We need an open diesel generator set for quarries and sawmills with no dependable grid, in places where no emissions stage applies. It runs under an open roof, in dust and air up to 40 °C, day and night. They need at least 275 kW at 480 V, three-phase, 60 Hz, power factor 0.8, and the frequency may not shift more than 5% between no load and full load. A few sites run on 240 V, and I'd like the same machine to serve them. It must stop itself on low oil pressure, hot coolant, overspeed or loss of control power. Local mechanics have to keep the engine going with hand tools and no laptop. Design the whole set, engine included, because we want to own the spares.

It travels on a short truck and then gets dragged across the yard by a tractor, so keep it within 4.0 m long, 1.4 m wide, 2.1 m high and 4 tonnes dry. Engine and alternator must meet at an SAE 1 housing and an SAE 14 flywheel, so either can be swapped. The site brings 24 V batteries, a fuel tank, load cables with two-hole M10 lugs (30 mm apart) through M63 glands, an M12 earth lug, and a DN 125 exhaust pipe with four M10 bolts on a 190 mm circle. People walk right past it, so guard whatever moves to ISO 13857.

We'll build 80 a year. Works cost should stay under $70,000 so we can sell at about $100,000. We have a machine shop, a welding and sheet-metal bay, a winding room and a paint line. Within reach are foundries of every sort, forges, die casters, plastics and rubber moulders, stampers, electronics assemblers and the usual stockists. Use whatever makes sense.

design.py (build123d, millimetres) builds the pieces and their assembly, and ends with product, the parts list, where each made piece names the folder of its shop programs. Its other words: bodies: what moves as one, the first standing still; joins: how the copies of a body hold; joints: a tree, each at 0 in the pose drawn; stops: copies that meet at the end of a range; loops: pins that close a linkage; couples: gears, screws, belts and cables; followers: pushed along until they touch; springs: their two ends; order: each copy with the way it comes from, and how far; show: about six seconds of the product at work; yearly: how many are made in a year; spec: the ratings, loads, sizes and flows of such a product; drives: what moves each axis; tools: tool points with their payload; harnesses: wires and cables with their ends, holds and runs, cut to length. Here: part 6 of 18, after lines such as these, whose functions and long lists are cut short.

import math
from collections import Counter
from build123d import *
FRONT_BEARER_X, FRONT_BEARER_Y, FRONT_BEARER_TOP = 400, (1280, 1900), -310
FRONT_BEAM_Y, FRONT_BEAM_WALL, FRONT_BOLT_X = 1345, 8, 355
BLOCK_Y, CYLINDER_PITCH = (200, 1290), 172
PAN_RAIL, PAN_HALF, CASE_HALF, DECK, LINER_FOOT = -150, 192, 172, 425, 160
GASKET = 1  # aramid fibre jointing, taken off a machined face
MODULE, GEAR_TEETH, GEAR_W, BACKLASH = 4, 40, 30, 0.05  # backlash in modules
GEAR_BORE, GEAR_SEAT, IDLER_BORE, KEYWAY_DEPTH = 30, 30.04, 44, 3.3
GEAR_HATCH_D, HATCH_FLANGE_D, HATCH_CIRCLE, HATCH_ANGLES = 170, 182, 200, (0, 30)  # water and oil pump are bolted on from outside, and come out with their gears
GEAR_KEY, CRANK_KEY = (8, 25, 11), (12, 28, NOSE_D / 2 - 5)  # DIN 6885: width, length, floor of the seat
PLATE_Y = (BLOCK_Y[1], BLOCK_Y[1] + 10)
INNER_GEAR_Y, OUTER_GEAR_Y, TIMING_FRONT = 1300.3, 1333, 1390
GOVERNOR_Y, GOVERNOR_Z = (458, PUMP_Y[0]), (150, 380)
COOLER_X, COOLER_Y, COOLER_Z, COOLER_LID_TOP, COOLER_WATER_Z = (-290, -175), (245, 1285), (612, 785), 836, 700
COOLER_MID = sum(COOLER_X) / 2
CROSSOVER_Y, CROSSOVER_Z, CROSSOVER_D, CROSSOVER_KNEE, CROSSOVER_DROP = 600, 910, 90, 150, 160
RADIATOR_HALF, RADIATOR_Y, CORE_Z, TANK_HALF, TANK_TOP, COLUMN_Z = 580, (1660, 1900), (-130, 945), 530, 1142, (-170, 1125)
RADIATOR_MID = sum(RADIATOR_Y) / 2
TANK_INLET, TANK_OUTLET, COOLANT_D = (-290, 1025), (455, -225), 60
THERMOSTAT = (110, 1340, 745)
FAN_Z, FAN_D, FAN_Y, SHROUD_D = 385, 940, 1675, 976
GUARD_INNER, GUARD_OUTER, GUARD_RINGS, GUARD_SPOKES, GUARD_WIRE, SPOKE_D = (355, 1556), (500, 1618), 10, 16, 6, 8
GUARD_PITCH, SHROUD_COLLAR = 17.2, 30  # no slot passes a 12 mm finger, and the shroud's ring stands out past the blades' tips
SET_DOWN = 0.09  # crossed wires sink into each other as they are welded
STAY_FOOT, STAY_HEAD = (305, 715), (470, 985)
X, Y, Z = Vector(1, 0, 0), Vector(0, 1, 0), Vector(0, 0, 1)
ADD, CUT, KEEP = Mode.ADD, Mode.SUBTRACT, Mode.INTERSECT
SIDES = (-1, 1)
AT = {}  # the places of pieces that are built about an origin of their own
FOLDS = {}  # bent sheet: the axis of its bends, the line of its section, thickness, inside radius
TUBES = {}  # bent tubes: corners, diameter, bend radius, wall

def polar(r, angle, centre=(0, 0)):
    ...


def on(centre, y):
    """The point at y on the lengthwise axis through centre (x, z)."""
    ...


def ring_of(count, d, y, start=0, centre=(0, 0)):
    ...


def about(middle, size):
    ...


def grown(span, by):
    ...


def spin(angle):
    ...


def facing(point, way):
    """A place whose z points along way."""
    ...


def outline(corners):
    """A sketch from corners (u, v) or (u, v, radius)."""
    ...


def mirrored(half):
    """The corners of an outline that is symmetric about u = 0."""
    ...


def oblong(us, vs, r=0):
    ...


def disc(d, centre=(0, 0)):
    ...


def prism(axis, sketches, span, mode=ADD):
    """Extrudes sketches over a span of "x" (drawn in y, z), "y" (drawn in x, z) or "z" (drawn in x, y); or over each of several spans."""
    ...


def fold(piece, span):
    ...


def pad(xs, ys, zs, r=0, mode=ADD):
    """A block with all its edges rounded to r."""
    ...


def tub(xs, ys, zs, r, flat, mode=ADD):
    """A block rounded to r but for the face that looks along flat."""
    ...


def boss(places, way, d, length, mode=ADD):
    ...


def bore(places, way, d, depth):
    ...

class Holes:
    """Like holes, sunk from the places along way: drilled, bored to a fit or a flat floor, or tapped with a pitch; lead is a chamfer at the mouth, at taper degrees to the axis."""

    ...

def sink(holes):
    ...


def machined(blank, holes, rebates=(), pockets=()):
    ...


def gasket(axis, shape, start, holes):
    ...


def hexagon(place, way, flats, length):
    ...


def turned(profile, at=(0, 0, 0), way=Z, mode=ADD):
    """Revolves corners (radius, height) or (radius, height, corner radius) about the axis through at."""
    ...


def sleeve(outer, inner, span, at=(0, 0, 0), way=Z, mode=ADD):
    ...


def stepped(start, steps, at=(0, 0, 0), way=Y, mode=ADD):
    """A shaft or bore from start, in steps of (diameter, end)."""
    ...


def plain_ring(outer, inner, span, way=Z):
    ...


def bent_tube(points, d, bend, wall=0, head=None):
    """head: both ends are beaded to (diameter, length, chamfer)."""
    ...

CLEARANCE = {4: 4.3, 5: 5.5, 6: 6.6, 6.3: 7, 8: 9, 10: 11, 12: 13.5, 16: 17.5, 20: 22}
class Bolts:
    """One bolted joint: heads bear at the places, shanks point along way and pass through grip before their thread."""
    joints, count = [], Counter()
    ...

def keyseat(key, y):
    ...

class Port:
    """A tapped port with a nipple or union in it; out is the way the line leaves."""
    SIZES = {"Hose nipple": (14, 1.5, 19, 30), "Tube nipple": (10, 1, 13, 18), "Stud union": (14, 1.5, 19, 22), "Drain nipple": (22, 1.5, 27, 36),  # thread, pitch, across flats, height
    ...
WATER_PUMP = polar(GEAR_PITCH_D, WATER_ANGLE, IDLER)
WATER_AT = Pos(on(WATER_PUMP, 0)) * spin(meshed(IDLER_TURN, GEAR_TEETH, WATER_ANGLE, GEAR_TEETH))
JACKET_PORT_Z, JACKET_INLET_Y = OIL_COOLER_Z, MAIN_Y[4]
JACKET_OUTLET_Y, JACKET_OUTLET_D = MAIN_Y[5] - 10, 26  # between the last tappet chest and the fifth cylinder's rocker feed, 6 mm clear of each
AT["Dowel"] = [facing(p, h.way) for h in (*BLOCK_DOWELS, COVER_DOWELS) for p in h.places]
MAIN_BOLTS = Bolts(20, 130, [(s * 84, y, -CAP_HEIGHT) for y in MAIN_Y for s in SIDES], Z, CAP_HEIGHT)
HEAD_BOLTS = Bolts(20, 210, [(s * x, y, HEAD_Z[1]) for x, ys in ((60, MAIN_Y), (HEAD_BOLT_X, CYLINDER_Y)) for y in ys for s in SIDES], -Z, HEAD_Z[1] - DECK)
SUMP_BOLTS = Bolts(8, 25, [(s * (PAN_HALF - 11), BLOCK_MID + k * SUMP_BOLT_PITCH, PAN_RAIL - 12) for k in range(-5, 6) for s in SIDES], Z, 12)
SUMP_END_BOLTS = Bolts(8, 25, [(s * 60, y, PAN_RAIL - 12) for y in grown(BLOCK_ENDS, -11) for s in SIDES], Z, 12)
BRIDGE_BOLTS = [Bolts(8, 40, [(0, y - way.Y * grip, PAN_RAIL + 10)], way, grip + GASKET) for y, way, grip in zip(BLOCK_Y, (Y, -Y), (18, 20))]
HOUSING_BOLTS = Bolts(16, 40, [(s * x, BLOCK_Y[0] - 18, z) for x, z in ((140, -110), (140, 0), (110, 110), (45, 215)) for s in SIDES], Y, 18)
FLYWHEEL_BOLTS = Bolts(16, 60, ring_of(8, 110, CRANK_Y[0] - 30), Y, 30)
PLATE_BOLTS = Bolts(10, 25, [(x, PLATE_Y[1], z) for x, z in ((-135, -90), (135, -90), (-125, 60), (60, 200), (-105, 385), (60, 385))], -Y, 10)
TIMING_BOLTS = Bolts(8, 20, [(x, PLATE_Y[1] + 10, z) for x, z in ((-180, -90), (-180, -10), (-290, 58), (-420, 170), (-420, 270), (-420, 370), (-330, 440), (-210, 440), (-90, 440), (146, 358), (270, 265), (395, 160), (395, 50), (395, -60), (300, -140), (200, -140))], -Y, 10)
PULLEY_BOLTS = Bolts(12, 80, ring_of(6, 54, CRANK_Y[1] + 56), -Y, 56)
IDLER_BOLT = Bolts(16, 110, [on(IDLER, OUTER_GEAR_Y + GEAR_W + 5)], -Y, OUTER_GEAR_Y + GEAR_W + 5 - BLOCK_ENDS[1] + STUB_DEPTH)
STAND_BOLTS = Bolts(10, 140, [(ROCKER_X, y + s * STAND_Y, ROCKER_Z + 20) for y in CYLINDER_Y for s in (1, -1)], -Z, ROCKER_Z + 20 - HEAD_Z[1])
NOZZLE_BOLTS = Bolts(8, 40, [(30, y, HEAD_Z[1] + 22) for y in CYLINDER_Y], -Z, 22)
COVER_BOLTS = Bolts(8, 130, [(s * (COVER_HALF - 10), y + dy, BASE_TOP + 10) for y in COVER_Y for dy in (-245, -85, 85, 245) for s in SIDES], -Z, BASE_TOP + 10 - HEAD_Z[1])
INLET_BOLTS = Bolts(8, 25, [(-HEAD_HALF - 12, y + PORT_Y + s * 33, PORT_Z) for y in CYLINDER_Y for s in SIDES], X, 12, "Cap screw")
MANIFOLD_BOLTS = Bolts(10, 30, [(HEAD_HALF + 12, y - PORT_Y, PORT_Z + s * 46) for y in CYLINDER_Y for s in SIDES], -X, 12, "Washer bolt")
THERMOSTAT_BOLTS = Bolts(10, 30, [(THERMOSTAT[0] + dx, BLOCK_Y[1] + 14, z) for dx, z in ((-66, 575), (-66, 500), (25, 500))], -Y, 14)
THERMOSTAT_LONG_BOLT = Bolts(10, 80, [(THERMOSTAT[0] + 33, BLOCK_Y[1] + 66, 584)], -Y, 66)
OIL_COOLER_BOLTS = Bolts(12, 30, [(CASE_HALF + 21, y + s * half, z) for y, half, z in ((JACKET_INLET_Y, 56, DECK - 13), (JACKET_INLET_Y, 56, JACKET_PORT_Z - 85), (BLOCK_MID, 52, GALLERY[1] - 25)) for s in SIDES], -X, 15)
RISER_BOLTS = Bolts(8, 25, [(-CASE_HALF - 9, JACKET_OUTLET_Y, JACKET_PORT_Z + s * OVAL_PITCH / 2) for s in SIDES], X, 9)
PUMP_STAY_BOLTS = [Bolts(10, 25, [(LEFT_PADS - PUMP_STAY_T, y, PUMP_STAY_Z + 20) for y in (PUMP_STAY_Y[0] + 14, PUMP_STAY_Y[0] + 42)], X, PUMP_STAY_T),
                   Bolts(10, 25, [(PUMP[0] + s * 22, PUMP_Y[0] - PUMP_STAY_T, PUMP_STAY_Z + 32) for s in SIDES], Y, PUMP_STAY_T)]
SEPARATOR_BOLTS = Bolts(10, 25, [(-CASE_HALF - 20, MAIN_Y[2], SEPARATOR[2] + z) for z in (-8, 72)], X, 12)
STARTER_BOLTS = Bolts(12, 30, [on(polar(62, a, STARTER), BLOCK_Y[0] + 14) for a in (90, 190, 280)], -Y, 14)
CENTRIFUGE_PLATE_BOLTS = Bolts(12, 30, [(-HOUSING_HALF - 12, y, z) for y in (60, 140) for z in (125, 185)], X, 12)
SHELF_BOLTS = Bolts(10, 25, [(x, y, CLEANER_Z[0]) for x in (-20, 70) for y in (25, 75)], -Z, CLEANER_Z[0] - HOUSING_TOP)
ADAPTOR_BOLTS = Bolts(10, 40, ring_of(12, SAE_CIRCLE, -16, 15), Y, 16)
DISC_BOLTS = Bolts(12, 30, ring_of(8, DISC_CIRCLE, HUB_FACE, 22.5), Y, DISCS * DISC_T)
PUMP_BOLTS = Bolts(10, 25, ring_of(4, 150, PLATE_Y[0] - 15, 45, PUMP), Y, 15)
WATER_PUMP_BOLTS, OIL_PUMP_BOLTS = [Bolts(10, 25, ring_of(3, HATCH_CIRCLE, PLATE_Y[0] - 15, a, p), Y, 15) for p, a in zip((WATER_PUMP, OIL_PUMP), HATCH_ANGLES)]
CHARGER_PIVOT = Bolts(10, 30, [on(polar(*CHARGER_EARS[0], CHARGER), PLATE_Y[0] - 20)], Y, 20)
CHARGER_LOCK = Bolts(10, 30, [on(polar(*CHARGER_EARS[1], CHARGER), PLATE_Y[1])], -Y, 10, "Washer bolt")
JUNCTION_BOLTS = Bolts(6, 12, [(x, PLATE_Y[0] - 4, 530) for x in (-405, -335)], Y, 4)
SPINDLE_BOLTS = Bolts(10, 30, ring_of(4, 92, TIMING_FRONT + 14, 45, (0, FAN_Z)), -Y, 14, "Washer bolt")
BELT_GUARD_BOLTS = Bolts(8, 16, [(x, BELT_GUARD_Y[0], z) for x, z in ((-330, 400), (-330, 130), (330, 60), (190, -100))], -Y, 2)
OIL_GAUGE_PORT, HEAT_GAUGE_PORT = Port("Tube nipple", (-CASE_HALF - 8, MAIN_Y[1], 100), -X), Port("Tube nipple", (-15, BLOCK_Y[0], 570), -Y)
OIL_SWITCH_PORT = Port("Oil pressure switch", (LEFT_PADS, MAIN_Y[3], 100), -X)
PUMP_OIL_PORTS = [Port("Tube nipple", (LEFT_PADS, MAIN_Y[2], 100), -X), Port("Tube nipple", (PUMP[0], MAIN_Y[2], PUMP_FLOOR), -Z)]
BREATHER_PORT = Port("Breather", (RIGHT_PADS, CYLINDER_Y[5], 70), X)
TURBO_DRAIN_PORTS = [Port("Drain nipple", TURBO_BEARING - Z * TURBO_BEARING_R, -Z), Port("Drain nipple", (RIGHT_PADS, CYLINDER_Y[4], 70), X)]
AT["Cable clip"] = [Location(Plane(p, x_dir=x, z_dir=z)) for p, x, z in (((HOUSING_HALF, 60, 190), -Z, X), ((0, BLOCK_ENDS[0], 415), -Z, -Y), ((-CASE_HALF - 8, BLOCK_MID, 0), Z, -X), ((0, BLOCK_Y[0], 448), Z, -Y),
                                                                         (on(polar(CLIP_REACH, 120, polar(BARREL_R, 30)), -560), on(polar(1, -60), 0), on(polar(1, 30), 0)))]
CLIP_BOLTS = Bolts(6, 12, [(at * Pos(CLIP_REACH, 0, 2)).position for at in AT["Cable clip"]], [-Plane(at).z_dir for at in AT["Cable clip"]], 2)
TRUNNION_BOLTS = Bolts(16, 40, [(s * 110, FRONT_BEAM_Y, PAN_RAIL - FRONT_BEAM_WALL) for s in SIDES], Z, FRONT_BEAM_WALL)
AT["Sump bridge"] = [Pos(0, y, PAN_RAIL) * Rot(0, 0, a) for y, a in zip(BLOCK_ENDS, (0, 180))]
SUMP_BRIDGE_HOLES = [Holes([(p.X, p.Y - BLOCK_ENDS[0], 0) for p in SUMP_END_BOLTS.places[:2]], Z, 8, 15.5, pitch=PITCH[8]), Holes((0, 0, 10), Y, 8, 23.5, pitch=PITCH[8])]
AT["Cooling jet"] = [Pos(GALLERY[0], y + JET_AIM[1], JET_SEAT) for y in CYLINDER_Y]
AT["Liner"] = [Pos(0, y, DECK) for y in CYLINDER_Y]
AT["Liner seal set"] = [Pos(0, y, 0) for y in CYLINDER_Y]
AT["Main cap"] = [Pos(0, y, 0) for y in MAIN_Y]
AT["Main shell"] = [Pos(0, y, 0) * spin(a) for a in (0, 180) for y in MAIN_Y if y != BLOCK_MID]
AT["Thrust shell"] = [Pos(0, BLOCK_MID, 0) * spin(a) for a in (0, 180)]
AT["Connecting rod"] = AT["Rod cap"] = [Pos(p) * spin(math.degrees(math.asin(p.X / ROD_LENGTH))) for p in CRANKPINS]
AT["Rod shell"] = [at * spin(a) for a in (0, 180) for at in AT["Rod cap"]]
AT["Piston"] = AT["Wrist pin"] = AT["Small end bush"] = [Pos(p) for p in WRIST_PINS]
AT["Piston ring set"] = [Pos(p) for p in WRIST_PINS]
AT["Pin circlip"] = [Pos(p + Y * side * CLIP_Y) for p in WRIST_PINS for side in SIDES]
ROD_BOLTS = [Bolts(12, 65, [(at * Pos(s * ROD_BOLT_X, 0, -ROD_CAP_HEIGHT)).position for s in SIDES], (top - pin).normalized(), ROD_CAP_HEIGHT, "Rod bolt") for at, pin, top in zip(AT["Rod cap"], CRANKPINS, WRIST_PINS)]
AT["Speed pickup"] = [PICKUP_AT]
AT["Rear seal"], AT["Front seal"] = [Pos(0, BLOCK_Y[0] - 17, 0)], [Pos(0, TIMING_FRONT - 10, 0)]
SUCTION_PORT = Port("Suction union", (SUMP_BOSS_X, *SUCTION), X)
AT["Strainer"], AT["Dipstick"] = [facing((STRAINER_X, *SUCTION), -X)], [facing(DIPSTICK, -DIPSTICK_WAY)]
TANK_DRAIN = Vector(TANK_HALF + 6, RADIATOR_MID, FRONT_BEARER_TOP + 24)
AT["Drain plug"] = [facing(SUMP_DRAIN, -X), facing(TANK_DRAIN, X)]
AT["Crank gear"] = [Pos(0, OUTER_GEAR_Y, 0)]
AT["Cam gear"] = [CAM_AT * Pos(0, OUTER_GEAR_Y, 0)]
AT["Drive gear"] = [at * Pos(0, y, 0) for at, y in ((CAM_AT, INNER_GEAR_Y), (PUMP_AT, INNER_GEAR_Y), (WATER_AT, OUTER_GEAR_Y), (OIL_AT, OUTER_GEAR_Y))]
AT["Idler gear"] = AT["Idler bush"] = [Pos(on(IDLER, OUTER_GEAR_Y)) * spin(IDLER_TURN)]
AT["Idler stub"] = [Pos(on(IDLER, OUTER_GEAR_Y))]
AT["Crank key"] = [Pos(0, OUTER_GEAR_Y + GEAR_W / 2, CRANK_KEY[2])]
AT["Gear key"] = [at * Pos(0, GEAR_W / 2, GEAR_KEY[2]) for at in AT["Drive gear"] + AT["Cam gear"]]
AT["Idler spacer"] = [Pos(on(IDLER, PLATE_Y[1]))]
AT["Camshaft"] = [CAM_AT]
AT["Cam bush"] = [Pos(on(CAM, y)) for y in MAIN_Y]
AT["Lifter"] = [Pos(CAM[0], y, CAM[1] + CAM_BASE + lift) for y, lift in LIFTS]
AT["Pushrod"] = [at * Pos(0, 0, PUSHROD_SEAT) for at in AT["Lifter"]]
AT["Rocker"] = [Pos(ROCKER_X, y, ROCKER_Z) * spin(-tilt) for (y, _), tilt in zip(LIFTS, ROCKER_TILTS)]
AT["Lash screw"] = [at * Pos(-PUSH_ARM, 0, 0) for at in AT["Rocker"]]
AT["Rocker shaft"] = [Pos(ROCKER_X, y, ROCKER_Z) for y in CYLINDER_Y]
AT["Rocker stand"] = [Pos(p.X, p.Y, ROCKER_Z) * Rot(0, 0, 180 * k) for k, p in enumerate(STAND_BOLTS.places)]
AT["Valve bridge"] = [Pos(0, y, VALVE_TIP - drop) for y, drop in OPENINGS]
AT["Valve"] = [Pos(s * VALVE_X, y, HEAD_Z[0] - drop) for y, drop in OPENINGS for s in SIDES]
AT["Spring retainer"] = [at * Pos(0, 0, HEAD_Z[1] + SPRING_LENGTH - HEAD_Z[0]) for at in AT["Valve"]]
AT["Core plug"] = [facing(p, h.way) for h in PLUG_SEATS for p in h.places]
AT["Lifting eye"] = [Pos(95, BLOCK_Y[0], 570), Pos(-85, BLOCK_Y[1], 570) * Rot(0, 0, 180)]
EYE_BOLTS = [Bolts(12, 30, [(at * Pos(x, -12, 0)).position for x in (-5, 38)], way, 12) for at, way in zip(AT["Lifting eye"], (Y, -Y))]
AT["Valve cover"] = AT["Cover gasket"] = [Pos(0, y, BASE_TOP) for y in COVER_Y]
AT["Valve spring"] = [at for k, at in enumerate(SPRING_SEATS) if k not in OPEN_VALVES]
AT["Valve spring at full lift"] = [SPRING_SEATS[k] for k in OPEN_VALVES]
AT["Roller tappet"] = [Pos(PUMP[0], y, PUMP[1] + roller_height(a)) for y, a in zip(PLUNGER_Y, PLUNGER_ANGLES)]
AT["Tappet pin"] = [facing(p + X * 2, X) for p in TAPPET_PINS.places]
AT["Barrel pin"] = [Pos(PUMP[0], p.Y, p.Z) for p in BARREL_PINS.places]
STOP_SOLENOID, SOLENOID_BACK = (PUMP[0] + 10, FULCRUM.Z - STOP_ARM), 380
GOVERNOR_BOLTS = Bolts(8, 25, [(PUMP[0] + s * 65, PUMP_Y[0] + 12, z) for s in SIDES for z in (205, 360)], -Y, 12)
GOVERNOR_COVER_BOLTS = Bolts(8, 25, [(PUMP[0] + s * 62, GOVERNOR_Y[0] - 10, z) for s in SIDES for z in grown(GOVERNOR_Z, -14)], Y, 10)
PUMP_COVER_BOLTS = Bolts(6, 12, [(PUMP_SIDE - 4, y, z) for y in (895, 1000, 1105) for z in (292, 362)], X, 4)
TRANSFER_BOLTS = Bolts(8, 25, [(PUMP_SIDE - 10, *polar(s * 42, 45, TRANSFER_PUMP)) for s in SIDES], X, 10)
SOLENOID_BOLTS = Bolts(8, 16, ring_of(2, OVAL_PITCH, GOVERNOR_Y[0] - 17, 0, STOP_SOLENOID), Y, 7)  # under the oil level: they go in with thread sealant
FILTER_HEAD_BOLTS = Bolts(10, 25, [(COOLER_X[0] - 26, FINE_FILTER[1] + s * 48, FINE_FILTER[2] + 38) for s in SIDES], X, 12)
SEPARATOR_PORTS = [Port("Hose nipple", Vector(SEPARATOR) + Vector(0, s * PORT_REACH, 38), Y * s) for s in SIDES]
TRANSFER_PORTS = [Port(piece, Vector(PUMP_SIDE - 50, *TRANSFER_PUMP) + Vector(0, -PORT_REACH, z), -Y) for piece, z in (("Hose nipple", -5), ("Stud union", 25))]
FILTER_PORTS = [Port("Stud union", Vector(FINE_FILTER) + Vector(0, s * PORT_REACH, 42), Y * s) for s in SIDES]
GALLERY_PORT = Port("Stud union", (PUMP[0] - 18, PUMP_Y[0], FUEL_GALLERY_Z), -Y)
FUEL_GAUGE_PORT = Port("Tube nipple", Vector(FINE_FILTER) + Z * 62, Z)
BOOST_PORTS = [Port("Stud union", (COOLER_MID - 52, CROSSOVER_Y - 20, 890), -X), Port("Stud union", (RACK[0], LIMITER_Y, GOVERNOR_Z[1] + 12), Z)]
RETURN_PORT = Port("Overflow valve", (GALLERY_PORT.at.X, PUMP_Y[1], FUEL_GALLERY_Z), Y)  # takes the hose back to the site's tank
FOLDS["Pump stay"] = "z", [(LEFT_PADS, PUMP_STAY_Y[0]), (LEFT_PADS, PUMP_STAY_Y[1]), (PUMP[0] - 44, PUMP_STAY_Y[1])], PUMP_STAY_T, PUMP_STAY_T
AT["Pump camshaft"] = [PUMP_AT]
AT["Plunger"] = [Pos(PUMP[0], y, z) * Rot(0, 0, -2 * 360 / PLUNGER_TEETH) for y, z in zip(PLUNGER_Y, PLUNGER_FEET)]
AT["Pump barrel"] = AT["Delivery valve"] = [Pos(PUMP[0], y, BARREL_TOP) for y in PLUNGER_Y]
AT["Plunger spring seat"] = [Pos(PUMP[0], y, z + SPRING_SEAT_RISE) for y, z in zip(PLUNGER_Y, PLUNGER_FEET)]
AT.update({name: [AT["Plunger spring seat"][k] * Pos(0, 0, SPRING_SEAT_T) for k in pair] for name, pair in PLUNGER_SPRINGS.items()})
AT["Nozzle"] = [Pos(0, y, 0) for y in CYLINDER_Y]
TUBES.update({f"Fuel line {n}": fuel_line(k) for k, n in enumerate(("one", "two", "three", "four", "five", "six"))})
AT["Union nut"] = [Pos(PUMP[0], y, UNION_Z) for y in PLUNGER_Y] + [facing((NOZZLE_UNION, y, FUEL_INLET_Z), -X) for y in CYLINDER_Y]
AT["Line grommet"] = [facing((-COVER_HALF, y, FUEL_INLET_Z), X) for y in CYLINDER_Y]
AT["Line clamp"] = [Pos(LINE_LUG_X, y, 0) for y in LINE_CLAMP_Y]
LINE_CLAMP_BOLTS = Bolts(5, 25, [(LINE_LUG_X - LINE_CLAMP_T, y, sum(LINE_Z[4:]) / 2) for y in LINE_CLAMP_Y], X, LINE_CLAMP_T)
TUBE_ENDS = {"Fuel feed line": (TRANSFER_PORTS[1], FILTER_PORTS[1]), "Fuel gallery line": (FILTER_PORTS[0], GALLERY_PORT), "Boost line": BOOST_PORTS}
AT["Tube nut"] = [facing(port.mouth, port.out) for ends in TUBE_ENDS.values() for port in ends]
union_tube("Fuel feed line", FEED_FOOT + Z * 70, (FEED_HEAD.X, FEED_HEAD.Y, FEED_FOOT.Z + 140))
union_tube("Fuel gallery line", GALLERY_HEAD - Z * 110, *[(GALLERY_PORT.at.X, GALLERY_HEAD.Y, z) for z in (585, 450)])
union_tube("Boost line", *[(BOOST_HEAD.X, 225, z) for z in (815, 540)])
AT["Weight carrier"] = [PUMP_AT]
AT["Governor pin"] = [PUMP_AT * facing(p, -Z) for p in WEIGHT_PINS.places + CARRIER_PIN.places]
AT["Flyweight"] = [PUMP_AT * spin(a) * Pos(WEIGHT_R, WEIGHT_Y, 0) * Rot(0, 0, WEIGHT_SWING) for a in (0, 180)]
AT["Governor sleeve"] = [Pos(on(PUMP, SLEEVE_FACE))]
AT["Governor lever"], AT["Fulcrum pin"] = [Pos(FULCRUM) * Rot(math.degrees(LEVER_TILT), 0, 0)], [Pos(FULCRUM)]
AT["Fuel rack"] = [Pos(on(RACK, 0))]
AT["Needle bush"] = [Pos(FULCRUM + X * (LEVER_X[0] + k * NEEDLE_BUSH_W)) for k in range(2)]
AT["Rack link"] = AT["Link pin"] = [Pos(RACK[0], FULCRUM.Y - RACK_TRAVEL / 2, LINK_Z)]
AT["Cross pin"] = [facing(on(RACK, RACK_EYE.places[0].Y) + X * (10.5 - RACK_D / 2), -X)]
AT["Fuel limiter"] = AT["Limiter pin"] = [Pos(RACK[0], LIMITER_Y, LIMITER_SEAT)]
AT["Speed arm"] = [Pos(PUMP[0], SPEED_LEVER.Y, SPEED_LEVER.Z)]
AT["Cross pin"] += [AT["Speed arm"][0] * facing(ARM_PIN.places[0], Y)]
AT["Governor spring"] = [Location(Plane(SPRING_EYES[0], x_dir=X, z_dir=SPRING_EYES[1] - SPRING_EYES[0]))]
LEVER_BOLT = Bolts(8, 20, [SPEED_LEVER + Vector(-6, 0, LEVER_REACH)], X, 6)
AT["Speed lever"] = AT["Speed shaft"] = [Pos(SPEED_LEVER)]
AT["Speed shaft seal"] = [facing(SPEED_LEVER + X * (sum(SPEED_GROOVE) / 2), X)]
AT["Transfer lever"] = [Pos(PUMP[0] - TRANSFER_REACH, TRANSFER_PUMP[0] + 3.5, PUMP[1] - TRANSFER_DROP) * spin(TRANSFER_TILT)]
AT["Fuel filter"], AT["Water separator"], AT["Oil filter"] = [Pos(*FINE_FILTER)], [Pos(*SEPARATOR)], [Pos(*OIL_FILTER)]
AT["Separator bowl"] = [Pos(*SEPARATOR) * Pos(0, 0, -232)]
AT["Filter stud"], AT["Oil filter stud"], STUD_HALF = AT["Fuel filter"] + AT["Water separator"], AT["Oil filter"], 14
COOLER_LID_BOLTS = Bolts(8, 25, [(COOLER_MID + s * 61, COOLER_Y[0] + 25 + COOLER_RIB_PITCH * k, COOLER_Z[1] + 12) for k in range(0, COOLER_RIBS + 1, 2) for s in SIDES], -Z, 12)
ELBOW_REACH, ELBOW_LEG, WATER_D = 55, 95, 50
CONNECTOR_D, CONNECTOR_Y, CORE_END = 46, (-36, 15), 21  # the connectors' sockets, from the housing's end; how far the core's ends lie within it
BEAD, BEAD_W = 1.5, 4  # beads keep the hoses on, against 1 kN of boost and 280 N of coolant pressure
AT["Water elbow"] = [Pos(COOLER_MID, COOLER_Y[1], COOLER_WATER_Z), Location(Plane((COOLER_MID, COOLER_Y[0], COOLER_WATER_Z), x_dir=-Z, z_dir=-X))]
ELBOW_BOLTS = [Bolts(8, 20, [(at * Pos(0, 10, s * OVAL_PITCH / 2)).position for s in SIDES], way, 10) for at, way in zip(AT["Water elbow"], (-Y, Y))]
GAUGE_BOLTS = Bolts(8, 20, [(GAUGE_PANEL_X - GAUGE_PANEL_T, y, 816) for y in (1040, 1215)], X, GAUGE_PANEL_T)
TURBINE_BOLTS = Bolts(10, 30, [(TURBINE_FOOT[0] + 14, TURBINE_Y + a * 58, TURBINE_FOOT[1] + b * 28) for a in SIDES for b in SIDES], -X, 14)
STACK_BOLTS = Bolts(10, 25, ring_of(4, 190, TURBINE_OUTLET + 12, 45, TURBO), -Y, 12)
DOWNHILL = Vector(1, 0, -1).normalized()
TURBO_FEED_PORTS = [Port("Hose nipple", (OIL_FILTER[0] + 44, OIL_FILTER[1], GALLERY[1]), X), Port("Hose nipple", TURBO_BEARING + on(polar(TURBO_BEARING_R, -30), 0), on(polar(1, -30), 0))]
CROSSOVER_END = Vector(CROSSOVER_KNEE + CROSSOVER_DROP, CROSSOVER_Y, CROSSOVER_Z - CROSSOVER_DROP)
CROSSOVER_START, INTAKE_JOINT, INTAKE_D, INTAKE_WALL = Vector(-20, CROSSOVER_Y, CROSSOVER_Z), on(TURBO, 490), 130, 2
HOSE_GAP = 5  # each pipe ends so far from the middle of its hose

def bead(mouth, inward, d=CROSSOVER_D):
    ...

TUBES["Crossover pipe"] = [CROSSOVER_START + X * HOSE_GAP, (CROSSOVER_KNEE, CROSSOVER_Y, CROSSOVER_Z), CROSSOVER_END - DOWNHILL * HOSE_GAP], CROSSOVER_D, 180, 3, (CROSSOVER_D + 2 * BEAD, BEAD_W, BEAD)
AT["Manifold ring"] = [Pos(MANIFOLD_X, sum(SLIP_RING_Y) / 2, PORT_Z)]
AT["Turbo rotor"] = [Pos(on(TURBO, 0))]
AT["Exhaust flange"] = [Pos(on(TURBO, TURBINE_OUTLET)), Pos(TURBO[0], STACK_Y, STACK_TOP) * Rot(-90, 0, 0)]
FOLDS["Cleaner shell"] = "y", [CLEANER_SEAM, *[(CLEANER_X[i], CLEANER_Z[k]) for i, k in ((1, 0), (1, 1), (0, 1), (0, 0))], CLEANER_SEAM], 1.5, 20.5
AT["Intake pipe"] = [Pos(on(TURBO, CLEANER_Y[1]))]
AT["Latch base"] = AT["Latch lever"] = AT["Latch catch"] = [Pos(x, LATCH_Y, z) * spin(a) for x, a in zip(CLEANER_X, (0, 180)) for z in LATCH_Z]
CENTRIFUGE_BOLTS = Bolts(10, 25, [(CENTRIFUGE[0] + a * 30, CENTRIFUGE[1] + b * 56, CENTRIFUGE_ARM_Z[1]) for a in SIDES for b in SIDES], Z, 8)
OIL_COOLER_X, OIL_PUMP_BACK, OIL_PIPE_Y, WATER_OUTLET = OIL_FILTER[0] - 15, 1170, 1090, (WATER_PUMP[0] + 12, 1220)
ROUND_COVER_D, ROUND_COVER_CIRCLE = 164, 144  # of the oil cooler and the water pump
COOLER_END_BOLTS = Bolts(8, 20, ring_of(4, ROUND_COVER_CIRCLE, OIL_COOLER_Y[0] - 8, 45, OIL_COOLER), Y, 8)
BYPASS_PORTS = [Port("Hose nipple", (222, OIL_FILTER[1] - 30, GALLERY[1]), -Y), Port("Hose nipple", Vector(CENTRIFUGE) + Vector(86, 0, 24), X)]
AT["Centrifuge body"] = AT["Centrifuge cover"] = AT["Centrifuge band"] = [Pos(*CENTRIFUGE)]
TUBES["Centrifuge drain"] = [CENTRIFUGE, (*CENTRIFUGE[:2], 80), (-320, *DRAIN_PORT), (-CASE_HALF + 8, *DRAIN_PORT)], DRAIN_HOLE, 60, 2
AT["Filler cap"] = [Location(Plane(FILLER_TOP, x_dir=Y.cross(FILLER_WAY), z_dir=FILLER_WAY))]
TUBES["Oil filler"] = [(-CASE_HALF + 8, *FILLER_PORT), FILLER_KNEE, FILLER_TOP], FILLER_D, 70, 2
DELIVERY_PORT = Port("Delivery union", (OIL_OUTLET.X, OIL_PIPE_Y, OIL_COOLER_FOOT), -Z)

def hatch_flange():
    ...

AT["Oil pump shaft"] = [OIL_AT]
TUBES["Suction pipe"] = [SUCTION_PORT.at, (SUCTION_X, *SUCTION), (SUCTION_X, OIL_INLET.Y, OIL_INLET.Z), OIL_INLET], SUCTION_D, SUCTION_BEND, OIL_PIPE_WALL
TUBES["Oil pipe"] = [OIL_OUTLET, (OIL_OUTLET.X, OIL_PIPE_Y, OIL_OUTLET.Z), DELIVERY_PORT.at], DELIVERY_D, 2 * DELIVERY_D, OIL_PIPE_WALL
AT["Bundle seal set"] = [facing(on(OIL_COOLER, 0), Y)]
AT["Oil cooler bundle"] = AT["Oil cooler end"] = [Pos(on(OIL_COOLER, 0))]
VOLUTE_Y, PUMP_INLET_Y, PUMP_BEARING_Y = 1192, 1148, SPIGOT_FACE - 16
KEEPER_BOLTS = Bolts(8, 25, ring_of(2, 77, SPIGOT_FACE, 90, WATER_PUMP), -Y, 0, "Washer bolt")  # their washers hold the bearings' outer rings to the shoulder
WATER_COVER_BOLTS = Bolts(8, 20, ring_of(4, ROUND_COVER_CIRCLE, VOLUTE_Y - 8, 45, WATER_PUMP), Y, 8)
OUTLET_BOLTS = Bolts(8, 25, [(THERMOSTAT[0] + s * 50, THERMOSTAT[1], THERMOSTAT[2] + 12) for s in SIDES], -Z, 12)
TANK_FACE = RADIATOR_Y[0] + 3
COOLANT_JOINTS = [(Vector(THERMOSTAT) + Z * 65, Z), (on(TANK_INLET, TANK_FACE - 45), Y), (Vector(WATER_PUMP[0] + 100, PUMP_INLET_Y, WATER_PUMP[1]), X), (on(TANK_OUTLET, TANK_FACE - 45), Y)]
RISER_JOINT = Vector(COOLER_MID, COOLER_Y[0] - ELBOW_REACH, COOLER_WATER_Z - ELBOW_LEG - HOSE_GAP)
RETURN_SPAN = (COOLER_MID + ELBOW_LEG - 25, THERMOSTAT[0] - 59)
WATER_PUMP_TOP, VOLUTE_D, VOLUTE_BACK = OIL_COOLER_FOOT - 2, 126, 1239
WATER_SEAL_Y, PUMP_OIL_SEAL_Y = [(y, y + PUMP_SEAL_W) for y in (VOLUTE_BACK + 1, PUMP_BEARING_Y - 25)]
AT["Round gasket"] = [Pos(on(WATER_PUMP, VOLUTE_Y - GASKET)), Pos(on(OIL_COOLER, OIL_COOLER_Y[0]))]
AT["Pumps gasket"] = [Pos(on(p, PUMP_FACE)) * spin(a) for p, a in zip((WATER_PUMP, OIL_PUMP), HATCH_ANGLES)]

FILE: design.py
def make_pumps_gasket():  # under the water pump and the oil pump
    return gasket("y", hatch_flange() - disc(GEAR_HATCH_D + 0.4), 0, WATER_PUMP_BOLTS.cleared(AT["Pumps gasket"][0]))


AT["Water pump shaft"] = AT["Impeller"] = [WATER_AT]
AT["Pump seal"] = [WATER_AT * Pos(0, span[0], 0) for span in (WATER_SEAL_Y, PUMP_OIL_SEAL_Y)]
AT["Pump bearing outer"] = AT["Pump bearing inner"] = [facing(on(WATER_PUMP, PUMP_BEARING_Y - dy), Y) for dy in (16, 0)]
AT["Core connector"] = [*AT["Water elbow"], Pos(*WATER_OUTLET, WATER_PUMP_TOP + 1 - sum(CONNECTOR_Y) / 2) * Rot(90, 0, 0)]  # the third floats between water pump and oil cooler
IMPELLER_Y, IMPELLER_BORE = (VOLUTE_BACK - 30, VOLUTE_BACK - 2), 20
WATER_SHAFT_STEPS = [(IMPELLER_BORE + 0.05, IMPELLER_Y[1]), (30.01, PUMP_BEARING_Y + 16), (38, OUTER_GEAR_Y), (GEAR_SEAT, OUTER_GEAR_Y + GEAR_W)]  # the impeller's seat is knurled

def make_water_pump_shaft():
    with BuildPart() as shaft:
        stepped(IMPELLER_Y[0], WATER_SHAFT_STEPS)
        keyseat(GEAR_KEY, OUTER_GEAR_Y + GEAR_W / 2)
    return shaft.part


def impeller_casting():
    shroud = IMPELLER_Y[1] - 6
    with BuildPart() as impeller:
        stepped(IMPELLER_Y[0], [(34, shroud), (118, IMPELLER_Y[1])])
        prism("y", [Rot(0, 0, 60 * k) * oblong((22, 56), (12, 17), 2) for k in range(6)], (VOLUTE_Y + 10, shroud))
    return impeller.part


def impeller_holes():
    return [Holes((0, IMPELLER_Y[1], 0), -Y, IMPELLER_BORE, IMPELLER_Y[1] - IMPELLER_Y[0], bored=True)]


def make_impeller():
    return machined(impeller_casting(), impeller_holes())


INLET_KNEE, INLET_MOUTH = on(WATER_PUMP, PUMP_INLET_Y), COOLANT_JOINTS[2][0] - X * HOSE_GAP
INLET_CORES = [Holes(on(WATER_PUMP, VOLUTE_Y + 9), -Y, COOLANT_D - 4, VOLUTE_Y + 9 - PUMP_INLET_Y + 26), Holes(INLET_MOUTH, -X, COOLANT_D - 10, (INLET_MOUTH - INLET_KNEE).length)]


def water_cover_casting():
    with BuildPart() as cover:
        stepped(VOLUTE_Y - 8, [(ROUND_COVER_D, VOLUTE_Y - GASKET), (VOLUTE_D - 1, VOLUTE_Y + 9)], on(WATER_PUMP, 0))
        turned([(0, -32), (34, -32, 2), (34, VOLUTE_Y - 8 - PUMP_INLET_Y), (0, VOLUTE_Y - 8 - PUMP_INLET_Y)], INLET_KNEE, Y)
        boss(INLET_MOUTH, -X, COOLANT_D, INLET_CORES[1].depth - 14)
        bead(INLET_MOUTH, -X, COOLANT_D)
        sink(INLET_CORES)
    return cover.part


def make_water_pump_cover():
    return machined(water_cover_casting(), WATER_COVER_BOLTS.cleared())


ELBOW_CORES = [Holes((0, GASKET, 0), Y, WATER_D - 8, ELBOW_REACH + 21), Holes((ELBOW_LEG, ELBOW_REACH, 0), -X, WATER_D - 10, ELBOW_LEG)]
ELBOW_SOCKET = Holes((0, GASKET, 0), Y, CONNECTOR_D, CONNECTOR_Y[1] - GASKET, bored=True)
AT["Oval gasket"] = [*AT["Water elbow"], Pos(-CASE_HALF, JACKET_OUTLET_Y, JACKET_PORT_Z) * Rot(0, 0, 90), Pos(on(STOP_SOLENOID, GOVERNOR_Y[0] - 10 - GASKET)) * Rot(0, 90, 0)]


def elbow_flange():
    return oblong((-32, 32), (-52, 52), 26)


def water_elbow_casting():  # a knee for two straight cores
    with BuildPart() as elbow:
        prism("y", elbow_flange(), (GASKET, 10))
        turned([(0, 5), (27, 5), (27, ELBOW_REACH + 27, 1.5), (0, ELBOW_REACH + 27)], way=Y)
        boss((ELBOW_LEG, ELBOW_REACH, 0), -X, WATER_D, ELBOW_LEG)
        sink(ELBOW_CORES)
    return elbow.part


def make_water_elbow():
    return machined(water_elbow_casting(), [ELBOW_SOCKET, *ELBOW_BOLTS[0].cleared(AT["Water elbow"][0])])


def make_oval_gasket():
    return gasket("y", elbow_flange() - disc(CONNECTOR_D + 2), 0, ELBOW_BOLTS[0].cleared(AT["Water elbow"][0]))


TUBES["Water riser"] = [RISER_JOINT - Z * HOSE_GAP, (COOLER_MID, RISER_JOINT.Y, JACKET_PORT_Z + 100), *[(x, JACKET_OUTLET_Y, JACKET_PORT_Z) for x in (COOLER_MID - 60, -CASE_HALF - 3)]], WATER_D, 80, 3


def make_water_riser():
    return bent_tube(*TUBES["Water riser"])


def make_riser_flange():
    with BuildPart() as flange:
        prism("x", Pos(JACKET_OUTLET_Y, JACKET_PORT_Z) * (oblong(about(0, 70), about(0, 112), 28) - disc(WATER_D)), (RISER_BOLTS.places[0].X, -CASE_HALF - GASKET))
        RISER_BOLTS.clear()
    return flange.part


THERMOSTAT_FACE, HEAD_OUTLET_Z = BLOCK_Y[1] + GASKET, 556
THERMOSTAT_WAIST, THERMOSTAT_PAD = 610, 44
THERMOSTAT_CORES = [Holes(THERMOSTAT, -Z, 45, THERMOSTAT[2] - 528), Holes((THERMOSTAT[0], THERMOSTAT_FACE, HEAD_OUTLET_Z), Y, 44, 50), Holes((THERMOSTAT[0] - 80, THERMOSTAT[1], COOLER_WATER_Z), X, WATER_D - 10, 80),
                    Holes(THERMOSTAT, -Z, 60, THERMOSTAT[2] - THERMOSTAT_WAIST - 8)]
SHUNT_PORTS = [Port("Drain nipple", (THERMOSTAT[0] + 45, THERMOSTAT[1], 640), X), Port("Drain nipple", (495, TANK_FACE - 7, -282), -Y)]  # the way past the radiator while the thermostat is shut
COOLANT_SWITCH_PORT = Port("Coolant switch", HEAT_GAUGE_PORT.at - Z * 35, -Y)


def thermostat_foot():
    return oblong((THERMOSTAT[0] - 80, THERMOSTAT[0] + 45), (486, 596), 12)


def outlet_flange():
    return oblong(about(0, 124), about(0, 84), 36)


def thermostat_housing_casting():
    x, y, top = THERMOSTAT
    with BuildPart() as housing:
        prism("y", thermostat_foot(), (THERMOSTAT_FACE, BLOCK_Y[1] + 14))
        turned([(0, 520), (31, 520, 10), (31, THERMOSTAT_WAIST), (40, THERMOSTAT_WAIST, 6), (40, top), (0, top)], (x, y, 0))
        head, = THERMOSTAT_LONG_BOLT.places
        pad((x, x + THERMOSTAT_PAD), (THERMOSTAT_FACE, head.Y), about(head.Z, 22))
        pad((head.X - 11, x + 50), (head.Y, head.Y + 30), about(head.Z, 22), mode=CUT)
        boss(THERMOSTAT_CORES[1].places, Y, 60, 40)
        prism("z", Pos(x, y) * outlet_flange(), (top - 12, top))
        boss(THERMOSTAT_CORES[2].places, X, WATER_D, 80)
        boss(SHUNT_PORTS[0].at, -X, 36, 14)
        sink(THERMOSTAT_CORES)
    return housing.part


def thermostat_housing_holes():
    return [Holes(THERMOSTAT, -Z, 68, 3, bored=True), *OUTLET_BOLTS.tapped(), *THERMOSTAT_BOLTS.cleared(), *THERMOSTAT_LONG_BOLT.cleared(), SHUNT_PORTS[0].through(18)]


def make_thermostat_housing():
    return machined(thermostat_housing_casting(), thermostat_housing_holes())


def make_thermostat_gasket():
    return gasket("y", thermostat_foot() - disc(THERMOSTAT_CORES[1].d, (THERMOSTAT[0], HEAD_OUTLET_Z)), BLOCK_Y[1], THERMOSTAT_BOLTS.cleared() + THERMOSTAT_LONG_BOLT.cleared())


def make_coolant_switch():
    d, _, flats, high = Port.SIZES["Coolant switch"]
    with BuildPart() as switch:
        stepped(-32, [(7, -Port.DEPTH), (d, 0), (16, high)], way=Z)
        hexagon((0, 0, 0), Z, flats, 10)
    return switch.part


AT["Thermostat"] = AT["Water outlet"] = AT["Outlet gasket"] = [Pos(*THERMOSTAT)]


def make_thermostat():
    with BuildPart() as thermostat:
        stepped(-35, [(18, -3), (68.03, 0), (10, 14)], way=Z)
        bore([(*polar(18, 60 * k), 0) for k in range(6)], -Z, 14, 3)
    return thermostat.part


OUTLET_CORE = Holes((0, 0, 60), -Z, COOLANT_D - 10, 60)


def water_outlet_casting():
    with BuildPart() as outlet:
        prism("z", outlet_flange(), (GASKET, 12))
        turned([(0, 10), (COOLANT_D / 2 + 4, 10), (COOLANT_D / 2 + 4, 12), (COOLANT_D / 2, 12, 3), (COOLANT_D / 2, OUTLET_CORE.depth), (0, OUTLET_CORE.depth)])
        bead((0, 0, OUTLET_CORE.depth), -Z, COOLANT_D)
        sink([OUTLET_CORE])
    return outlet.part


def make_water_outlet():
    return machined(water_outlet_casting(), OUTLET_BOLTS.cleared(AT["Water outlet"][0]))


def make_outlet_gasket():  # it also bears on the thermostat's rim
    return gasket("z", outlet_flange() - disc(COOLANT_D), 0, OUTLET_BOLTS.cleared(AT["Water outlet"][0]))


OUTLET_JOINT, TOP_JOINT, PUMP_JOINT, BOTTOM_JOINT = [place for place, _ in COOLANT_JOINTS]
TUBES["Top pipe"] = [OUTLET_JOINT + Z * HOSE_GAP, OUTLET_JOINT + Z * 160, TOP_JOINT - Y * 95, TOP_JOINT - Y * HOSE_GAP], COOLANT_D, 90, 3, (COOLANT_D + 2 * BEAD, BEAD_W, BEAD)


def make_top_pipe():
    return bent_tube(*TUBES["Top pipe"])


TUBES["Bottom pipe"] = [PUMP_JOINT + X * HOSE_GAP, *[(515, PUMP_JOINT.Y, p.Z) for p in (PUMP_JOINT, BOTTOM_JOINT)], BOTTOM_JOINT - Y * 120, BOTTOM_JOINT - Y * HOSE_GAP], COOLANT_D, 90, 3, (COOLANT_D + 2 * BEAD, BEAD_W, BEAD)


def make_bottom_pipe():
    return bent_tube(*TUBES["Bottom pipe"])


# hose: bore, length and places; a worm-drive clamp sits near each end
HOSES = {"Coolant hose": (COOLANT_D, 64, [facing(*j) for j in COOLANT_JOINTS]),
         "Riser hose": (WATER_D, 64, [facing(RISER_JOINT, Z)]),
         "Return hose": (WATER_D, RETURN_SPAN[1] - RETURN_SPAN[0], [facing((sum(RETURN_SPAN) / 2, THERMOSTAT[1], COOLER_WATER_Z), X)]),
         "Charge hose": (CROSSOVER_D, 50, [facing(CROSSOVER_START, X), facing(CROSSOVER_END, DOWNHILL)]),
         "Intake hose": (INTAKE_D, 64, [facing(INTAKE_JOINT, Y)])}
for hose, (hose_d, hose_length, hose_places) in HOSES.items():
    AT[hose] = hose_places
    AT.setdefault(f"Hose clamp {hose_d + 10}", []).extend(at * Pos(0, 0, s * max(hose_length / 2 - 11, 17.5)) for at in hose_places for s in SIDES)


def make_hose(name):
    d, length, _ = HOSES[name]
    return plain_ring(d + 10, d - 0.08, about(0, length))


def make_hose_clamp(d, band=12):
    with BuildPart() as clamp:
        sleeve(d + 2, d, about(0, band))
        pad((d / 2 + 0.3, d / 2 + 10), (-10, 10), (-5, 5), 2)
    return clamp.part


TANK_Y, BOTTOM_TANK_Z, TOP_TANK_Z, TANK_END = (TANK_FACE, RADIATOR_Y[1] - 3), (FRONT_BEARER_TOP, CORE_Z[0] - GASKET), (CORE_Z[1] + GASKET, TANK_TOP), RADIATOR_HALF - 3
FILLER_NECK, SPARE_INLET = Vector(0, RADIATOR_MID + 45, TANK_TOP + 14), on((250, TANK_INLET[1]), TANK_FACE - 6)
HEADER_PITCH, TANK_GASKET_T = 136, 1.2
HEADER_PLACES = [(HEADER_PITCH * (k - 3.5), y) for k in range(8) for y in grown(TANK_Y, -13)] + [(s * (TANK_HALF - 13), RADIATOR_MID) for s in SIDES]
HEADER_BOLTS = [Bolts(8, 25, [(x, y, z - way.Z * 8) for x, y in HEADER_PLACES], way, 8) for z, way in zip(CORE_Z, (-Z, Z))]
COLUMN_BOLTS = [Bolts(12, 30, [(s * RADIATOR_HALF, RADIATOR_MID + dy, z) for dy in (-55, 55) for z in (CORE_Z[0] - 20, CORE_Z[1] + 35, COLUMN_Z[1] - 35)], X * -s, 3) for s in SIDES]
SHROUD_BOLTS = Bolts(6, 12, [(s * 508, RADIATOR_Y[0] - 2, z) for s in SIDES for z in (-90, 885)] + [(s * 535, RADIATOR_Y[0] - 2, z) for s in SIDES for z in (280, 545)], Y, 2)
SHROUD_EAR_X, SHROUD_EAR_W = 367, 24
SHROUD_TOP_BOLTS = Bolts(6, 12, [(s * SHROUD_EAR_X, RADIATOR_Y[0] - 2, TOP_TANK_Z[0] + 13) for s in SIDES], Y, 2)  # into pads on the tank's rim
GUARD_SCREW_ANGLES = (-17, 56, 124, 197, 281)  # between the spokes; the last is reached through the belt guard's door
GUARD_SCREWS = Bolts(6.3, 13, [on(polar(505, angle, (0, FAN_Z)), RADIATOR_Y[0] - 5) for angle in GUARD_SCREW_ANGLES], Y, 3, "Panel screw")
RADIATOR_BOLTS = Bolts(12, 30, [(s * FRONT_BOLT_X, RADIATOR_MID + dy, FRONT_BEARER_TOP - 10) for s in SIDES for dy in (-50, 50)], Z, 10)
STAY_BOLTS = Bolts(8, 20, [(s * STAY_HEAD[0] + dx, TANK_FACE - 6, STAY_HEAD[1]) for s in SIDES for dx in (-24, 24)], Y, 6)


def tank_mouth():
    return oblong(about(0, 2 * TANK_HALF - 52), grown(TANK_Y, -26), 20)


def tank(span, flat, r):
    """A radiator tank, open toward the core, with a rim for the header bolts."""
    face, wall = span[flat.Z > 0], 8
    tub(about(0, 2 * TANK_HALF), TANK_Y, span, r, flat)
    tub(about(0, 2 * (TANK_HALF - wall)), grown(TANK_Y, -wall), (span[0] + wall, face - 25) if flat.Z > 0 else (face + 25, span[1] - wall), r - wall, flat, CUT)
    prism("z", tank_mouth(), about(face, 52), CUT)


AT["Tank gasket"] = [Pos(0, 0, z) for z in (BOTTOM_TANK_Z[1], CORE_Z[1])]


def make_tank_gasket():  # rubber, squeezed by a sixth: it seals from 1 MPa, and the bolts give 4
    with BuildPart() as sheet:
        prism("z", oblong(about(0, 2 * TANK_HALF), TANK_Y, 36) - tank_mouth(), about(GASKET / 2, TANK_GASKET_T))
        HEADER_BOLTS[1].cut(CLEARANCE[8], 0, 12, AT["Tank gasket"][1])
    return sheet.part

def top_tank_casting():
    with BuildPart() as top:
        tank(TOP_TANK_Z, -Z, 36)
        for s in SIDES:
            prism("x", [oblong(about(RADIATOR_MID, 144), about(p.Z, 26), 12) for p in COLUMN_BOLTS[0].places[1:3]], (s * (TANK_HALF - 5), s * TANK_END))
            prism("x", [oblong(about(p.Y, 12), (p.Z, COLUMN_Z[1] - 35)) for p in COLUMN_BOLTS[0].places[1::3]], (s * (TANK_HALF - 5), s * TANK_END))
            prism("y", oblong(about(s * STAY_HEAD[0], 70), about(STAY_HEAD[1], 40), 8), (TANK_FACE, TANK_FACE + 24))
        stepped(0, [(86, 8), (COOLANT_D, 45 - HOSE_GAP)], on(TANK_INLET, TANK_FACE), -Y)
        bead(TOP_JOINT + Y * HOSE_GAP, Y, COOLANT_D)
        boss(SPARE_INLET, Y, 86, 20)
        boss([p + Y * SHROUD_TOP_BOLTS.grip for p in SHROUD_TOP_BOLTS.places], Y, 20, 6)
        boss(FILLER_NECK, -Z, 64, 20)
        boss(on((134, 1075), TANK_FACE - 4), Y, 40, 8)  # blind bosses for a level switch and a vent
        boss((100, RADIATOR_MID, TANK_TOP + 8), -Z, 26, 12)
    return top.part


def top_tank_holes():
    return [Holes(TOP_JOINT + Y * HOSE_GAP, Y, COOLANT_D - 10, 50, bored=True), Holes(SPARE_INLET, Y, 48, 21, pitch=2), Holes(FILLER_NECK, -Z, 48, 23, pitch=2),
            *[h for joint in (HEADER_BOLTS[1], STAY_BOLTS, SHROUD_TOP_BOLTS, *COLUMN_BOLTS) for h in joint.tapped()]]


def make_top_tank():
    return machined(top_tank_casting(), top_tank_holes())


AT["Radiator cap"], AT["Tank plug"] = [Pos(FILLER_NECK)], [facing(SPARE_INLET, -Y)]


def make_radiator_cap():
    with BuildPart() as cap:
        turned([(0, -14), (24, -14), (24, 0), (34, 0), (34, 12, 4), (0, 14)])
        prism("z", oblong((-46, 46), (-10, 10), 8), (6, 11))
    return cap.part


def make_tank_plug():
    with BuildPart() as plug:
        stepped(-14, [(48, 0), (58, 5)], way=Z)
        prism("z", outline([polar(13.9, 60 * k) for k in range(6)]), (-6, 5), CUT)
    return plug.part


def bottom_tank_casting():
    with BuildPart() as bottom:
        tank(BOTTOM_TANK_Z, Z, 18)
        for s in SIDES:
            tub((s * (TANK_HALF - 5), s * TANK_END), grown(TANK_Y, -30), (COLUMN_Z[0], BOTTOM_TANK_Z[1]), 5, X * -s)
        boss([p + Z * 11 for p in RADIATOR_BOLTS.places], Z, 32, 34)
        boss(on(TANK_OUTLET, TANK_FACE), -Y, COOLANT_D, 45 - HOSE_GAP)
        bead(BOTTOM_JOINT + Y * HOSE_GAP, Y, COOLANT_D)
        boss(SHUNT_PORTS[1].at, Y, 40, 10)
        boss(TANK_DRAIN, -X, 42, 20)
    return bottom.part


def bottom_tank_holes():
    return [Holes(BOTTOM_JOINT + Y * HOSE_GAP, Y, COOLANT_D - 10, 50, bored=True), SHUNT_PORTS[1].through(15), Holes(TANK_DRAIN, -X, 24, 22, pitch=1.5),
            *[h for joint in (HEADER_BOLTS[0], RADIATOR_BOLTS, *COLUMN_BOLTS) for h in joint.tapped()]]


def make_bottom_tank():
    return machined(bottom_tank_casting(), bottom_tank_holes())


def make_radiator_core():
    tubes = [16 * k for k in range(-30, 31)]
    with BuildPart() as core:
        prism("z", oblong(about(0, 2 * TANK_HALF), TANK_Y, 18), [(CORE_Z[0], CORE_Z[0] + 8), (CORE_Z[1] - 8, CORE_Z[1])])
        prism("z", [oblong(about(x, 10), (1745, 1865)) for x in tubes], CORE_Z)
        prism("z", [oblong(about(x, 3), (1750, 1860)) for x in tubes], CORE_Z, CUT)
        for joint in HEADER_BOLTS:
            joint.clear()
    return core.part


AT["Radiator column"] = [Pos(0, RADIATOR_MID, 0) * Rot(0, 0, a) * Pos(RADIATOR_HALF, 0, 0) for a in (180, 0)]
COLUMN_HALF = (RADIATOR_Y[1] - RADIATOR_Y[0]) / 2
FOLDS["Radiator column"] = "z", [(-88, -COLUMN_HALF), (0, -COLUMN_HALF), (0, COLUMN_HALF), (-88, COLUMN_HALF)], 3, 3


def radiator_column_blank():
    with BuildPart() as column:
        fold("Radiator column", (COLUMN_Z[0], CORE_Z[1]))
        prism("x", outline(mirrored([(COLUMN_HALF - 28, CORE_Z[1]), (COLUMN_HALF - 48, COLUMN_Z[1], 25)])), (-3, 0))
        COLUMN_BOLTS[1].clear(AT["Radiator column"][1])
    return column.part


def radiator_column_holes():  # in both flanges, so that it serves either side
    return [h for at in AT["Radiator column"] for h in SHROUD_BOLTS.tapped(at)]


def make_radiator_column():
    return machined(radiator_column_blank(), radiator_column_holes())


def make_shroud():
    ears = [oblong(about(p.X, SHROUD_EAR_W), (CORE_Z[1] - 15, p.Z + 10), 8) for p in SHROUD_TOP_BOLTS.places]
    with BuildPart() as shroud:
        prism("y", oblong(about(0, 2 * RADIATOR_HALF - 16), (COLUMN_Z[0] + 10, CORE_Z[1]), 4) + ears - disc(SHROUD_D, (0, FAN_Z)), (RADIATOR_Y[0] - 2, RADIATOR_Y[0]))
        SHROUD_BOLTS.clear()
        SHROUD_TOP_BOLTS.clear()
        GUARD_SCREWS.tap()
    return shroud.part


FAN_AT = Pos(0, 0, FAN_Z)
AT["Shroud ring"] = AT["Guard flange"] = AT["Fan"] = AT["Fan hub"] = AT["Fan spindle"] = AT["Fan spacer"] = AT["Fan washer"] = [FAN_AT]


def make_shroud_ring():
    return plain_ring(SHROUD_D, SHROUD_D - 4, (RADIATOR_Y[0] - SHROUD_COLLAR, RADIATOR_Y[0] + 70), Y)


def make_guard_flange():
    with BuildPart() as flange:
        sleeve(1034, 980, (RADIATOR_Y[0] - 5, RADIATOR_Y[0] - 2), way=Y)
        GUARD_SCREWS.clear(FAN_AT)
    return flange.part


AT["Guard spoke"] = [FAN_AT * spin(360 * k / GUARD_SPOKES) for k in range(GUARD_SPOKES)]


TUBES["Guard spoke"] = [(*GUARD_INNER, 0), (*GUARD_OUTER, 0), (GUARD_OUTER[0], RADIATOR_Y[0] - 5, 0)], SPOKE_D, 12, 0


def make_guard_spoke():
    return bent_tube(*TUBES["Guard spoke"])


def guard_wire(k):
    """Radius and place of a ring. Rings lie inside the spokes: all but the last on their slope."""
    start, slope, off = Vector(GUARD_INNER), Vector(GUARD_OUTER) - Vector(GUARD_INNER), (SPOKE_D + GUARD_WIRE) / 2 - SET_DOWN
    centre = start + slope.normalized() * (5 + GUARD_PITCH * k) + Z.cross(slope.normalized()) * off if k < GUARD_RINGS - 1 else Vector(GUARD_OUTER[0] - off, GUARD_OUTER[1] + 14)
    return (centre.X, centre.Y)


def guard_ring(k):
    with BuildPart() as ring:
        revolve(disc(GUARD_WIRE, guard_wire(k)).face(), Axis.Y)
    return ring.part


GUARD_RING_NAMES = [f"Guard ring {letter}" for letter in "ABCDEFGHIJ"]
AT.update({name: [FAN_AT] for name in GUARD_RING_NAMES})


def make_guard_ring_a():
    return guard_ring(0)


def make_guard_ring_b():
    return guard_ring(1)


def make_guard_ring_c():
    return guard_ring(2)


def make_guard_ring_d():
    return guard_ring(3)


def make_guard_ring_e():
    return guard_ring(4)


def make_guard_ring_f():
    return guard_ring(5)


def make_guard_ring_g():
    return guard_ring(6)


def make_guard_ring_h():
    return guard_ring(7)


def make_guard_ring_i():
    return guard_ring(8)


def make_guard_ring_j():
    return guard_ring(9)


AT["Stay plate"] = [Pos(s * STAY_HEAD[0], TANK_FACE, STAY_HEAD[1]) for s in SIDES]
STAY_RUN = Vector(STAY_HEAD) - Vector(STAY_FOOT)
AT["Stay rod"] = [Pos(s * STAY_FOOT[0], 0, STAY_FOOT[1]) * spin(math.degrees(math.atan2(STAY_RUN.Y, s * STAY_RUN.X))) for s in SIDES]
AT["Nut M12"] = [facing((s * STAY_FOOT[0], y, STAY_FOOT[1]), way) for y, way in zip(PLATE_Y, (-Y, Y)) for s in SIDES]


TUBES["Stay rod"] = [(0, PLATE_Y[0] - 16, 0), (0, PLATE_Y[1] + 45, 0), (STAY_RUN.length, TANK_FACE - 36, 0), (STAY_RUN.length, TANK_FACE, 0)], 12, 24, 0


def make_stay_rod():
    return bent_tube(*TUBES["Stay rod"])


def make_stay_plate():
    with BuildPart() as plate:
        prism("y", oblong((-36, 36), (-18, 18), 8) - disc(12), (-6, 0))
        STAY_BOLTS.clear(AT["Stay plate"][0])
    return plate.part


# ======================================================================== Belt drive, starter and engine instruments

BELT_W, BELT_H, GROOVE_DEPTH, GROOVE_SLOPE = 17, 11, 14, math.tan(math.radians(19))  # B section
FAN_BEARING_Y, FAN_SEAT = (1490, 1600), FAN_Y - 3
FAN_BEARING_SEAT = 79.98  # N7 for two 6208, whose outer rings turn under the belts' pull
FAN_BOLTS = Bolts(10, 25, ring_of(4, 104, FAN_SEAT + 6, 0, (0, FAN_Z)), -Y, 6)
FAN_END_BOLT = Bolts(16, 40, [(0, FAN_BEARING_Y[1] + 24, FAN_Z)], -Y, 6)
JUNCTION_BOX, JUNCTION_WALL = ((-445, -305), (1230, PLATE_Y[0]), (460, 600)), 3
JUNCTION_ENTRY = Vector(-385, 1258, JUNCTION_BOX[2][0])
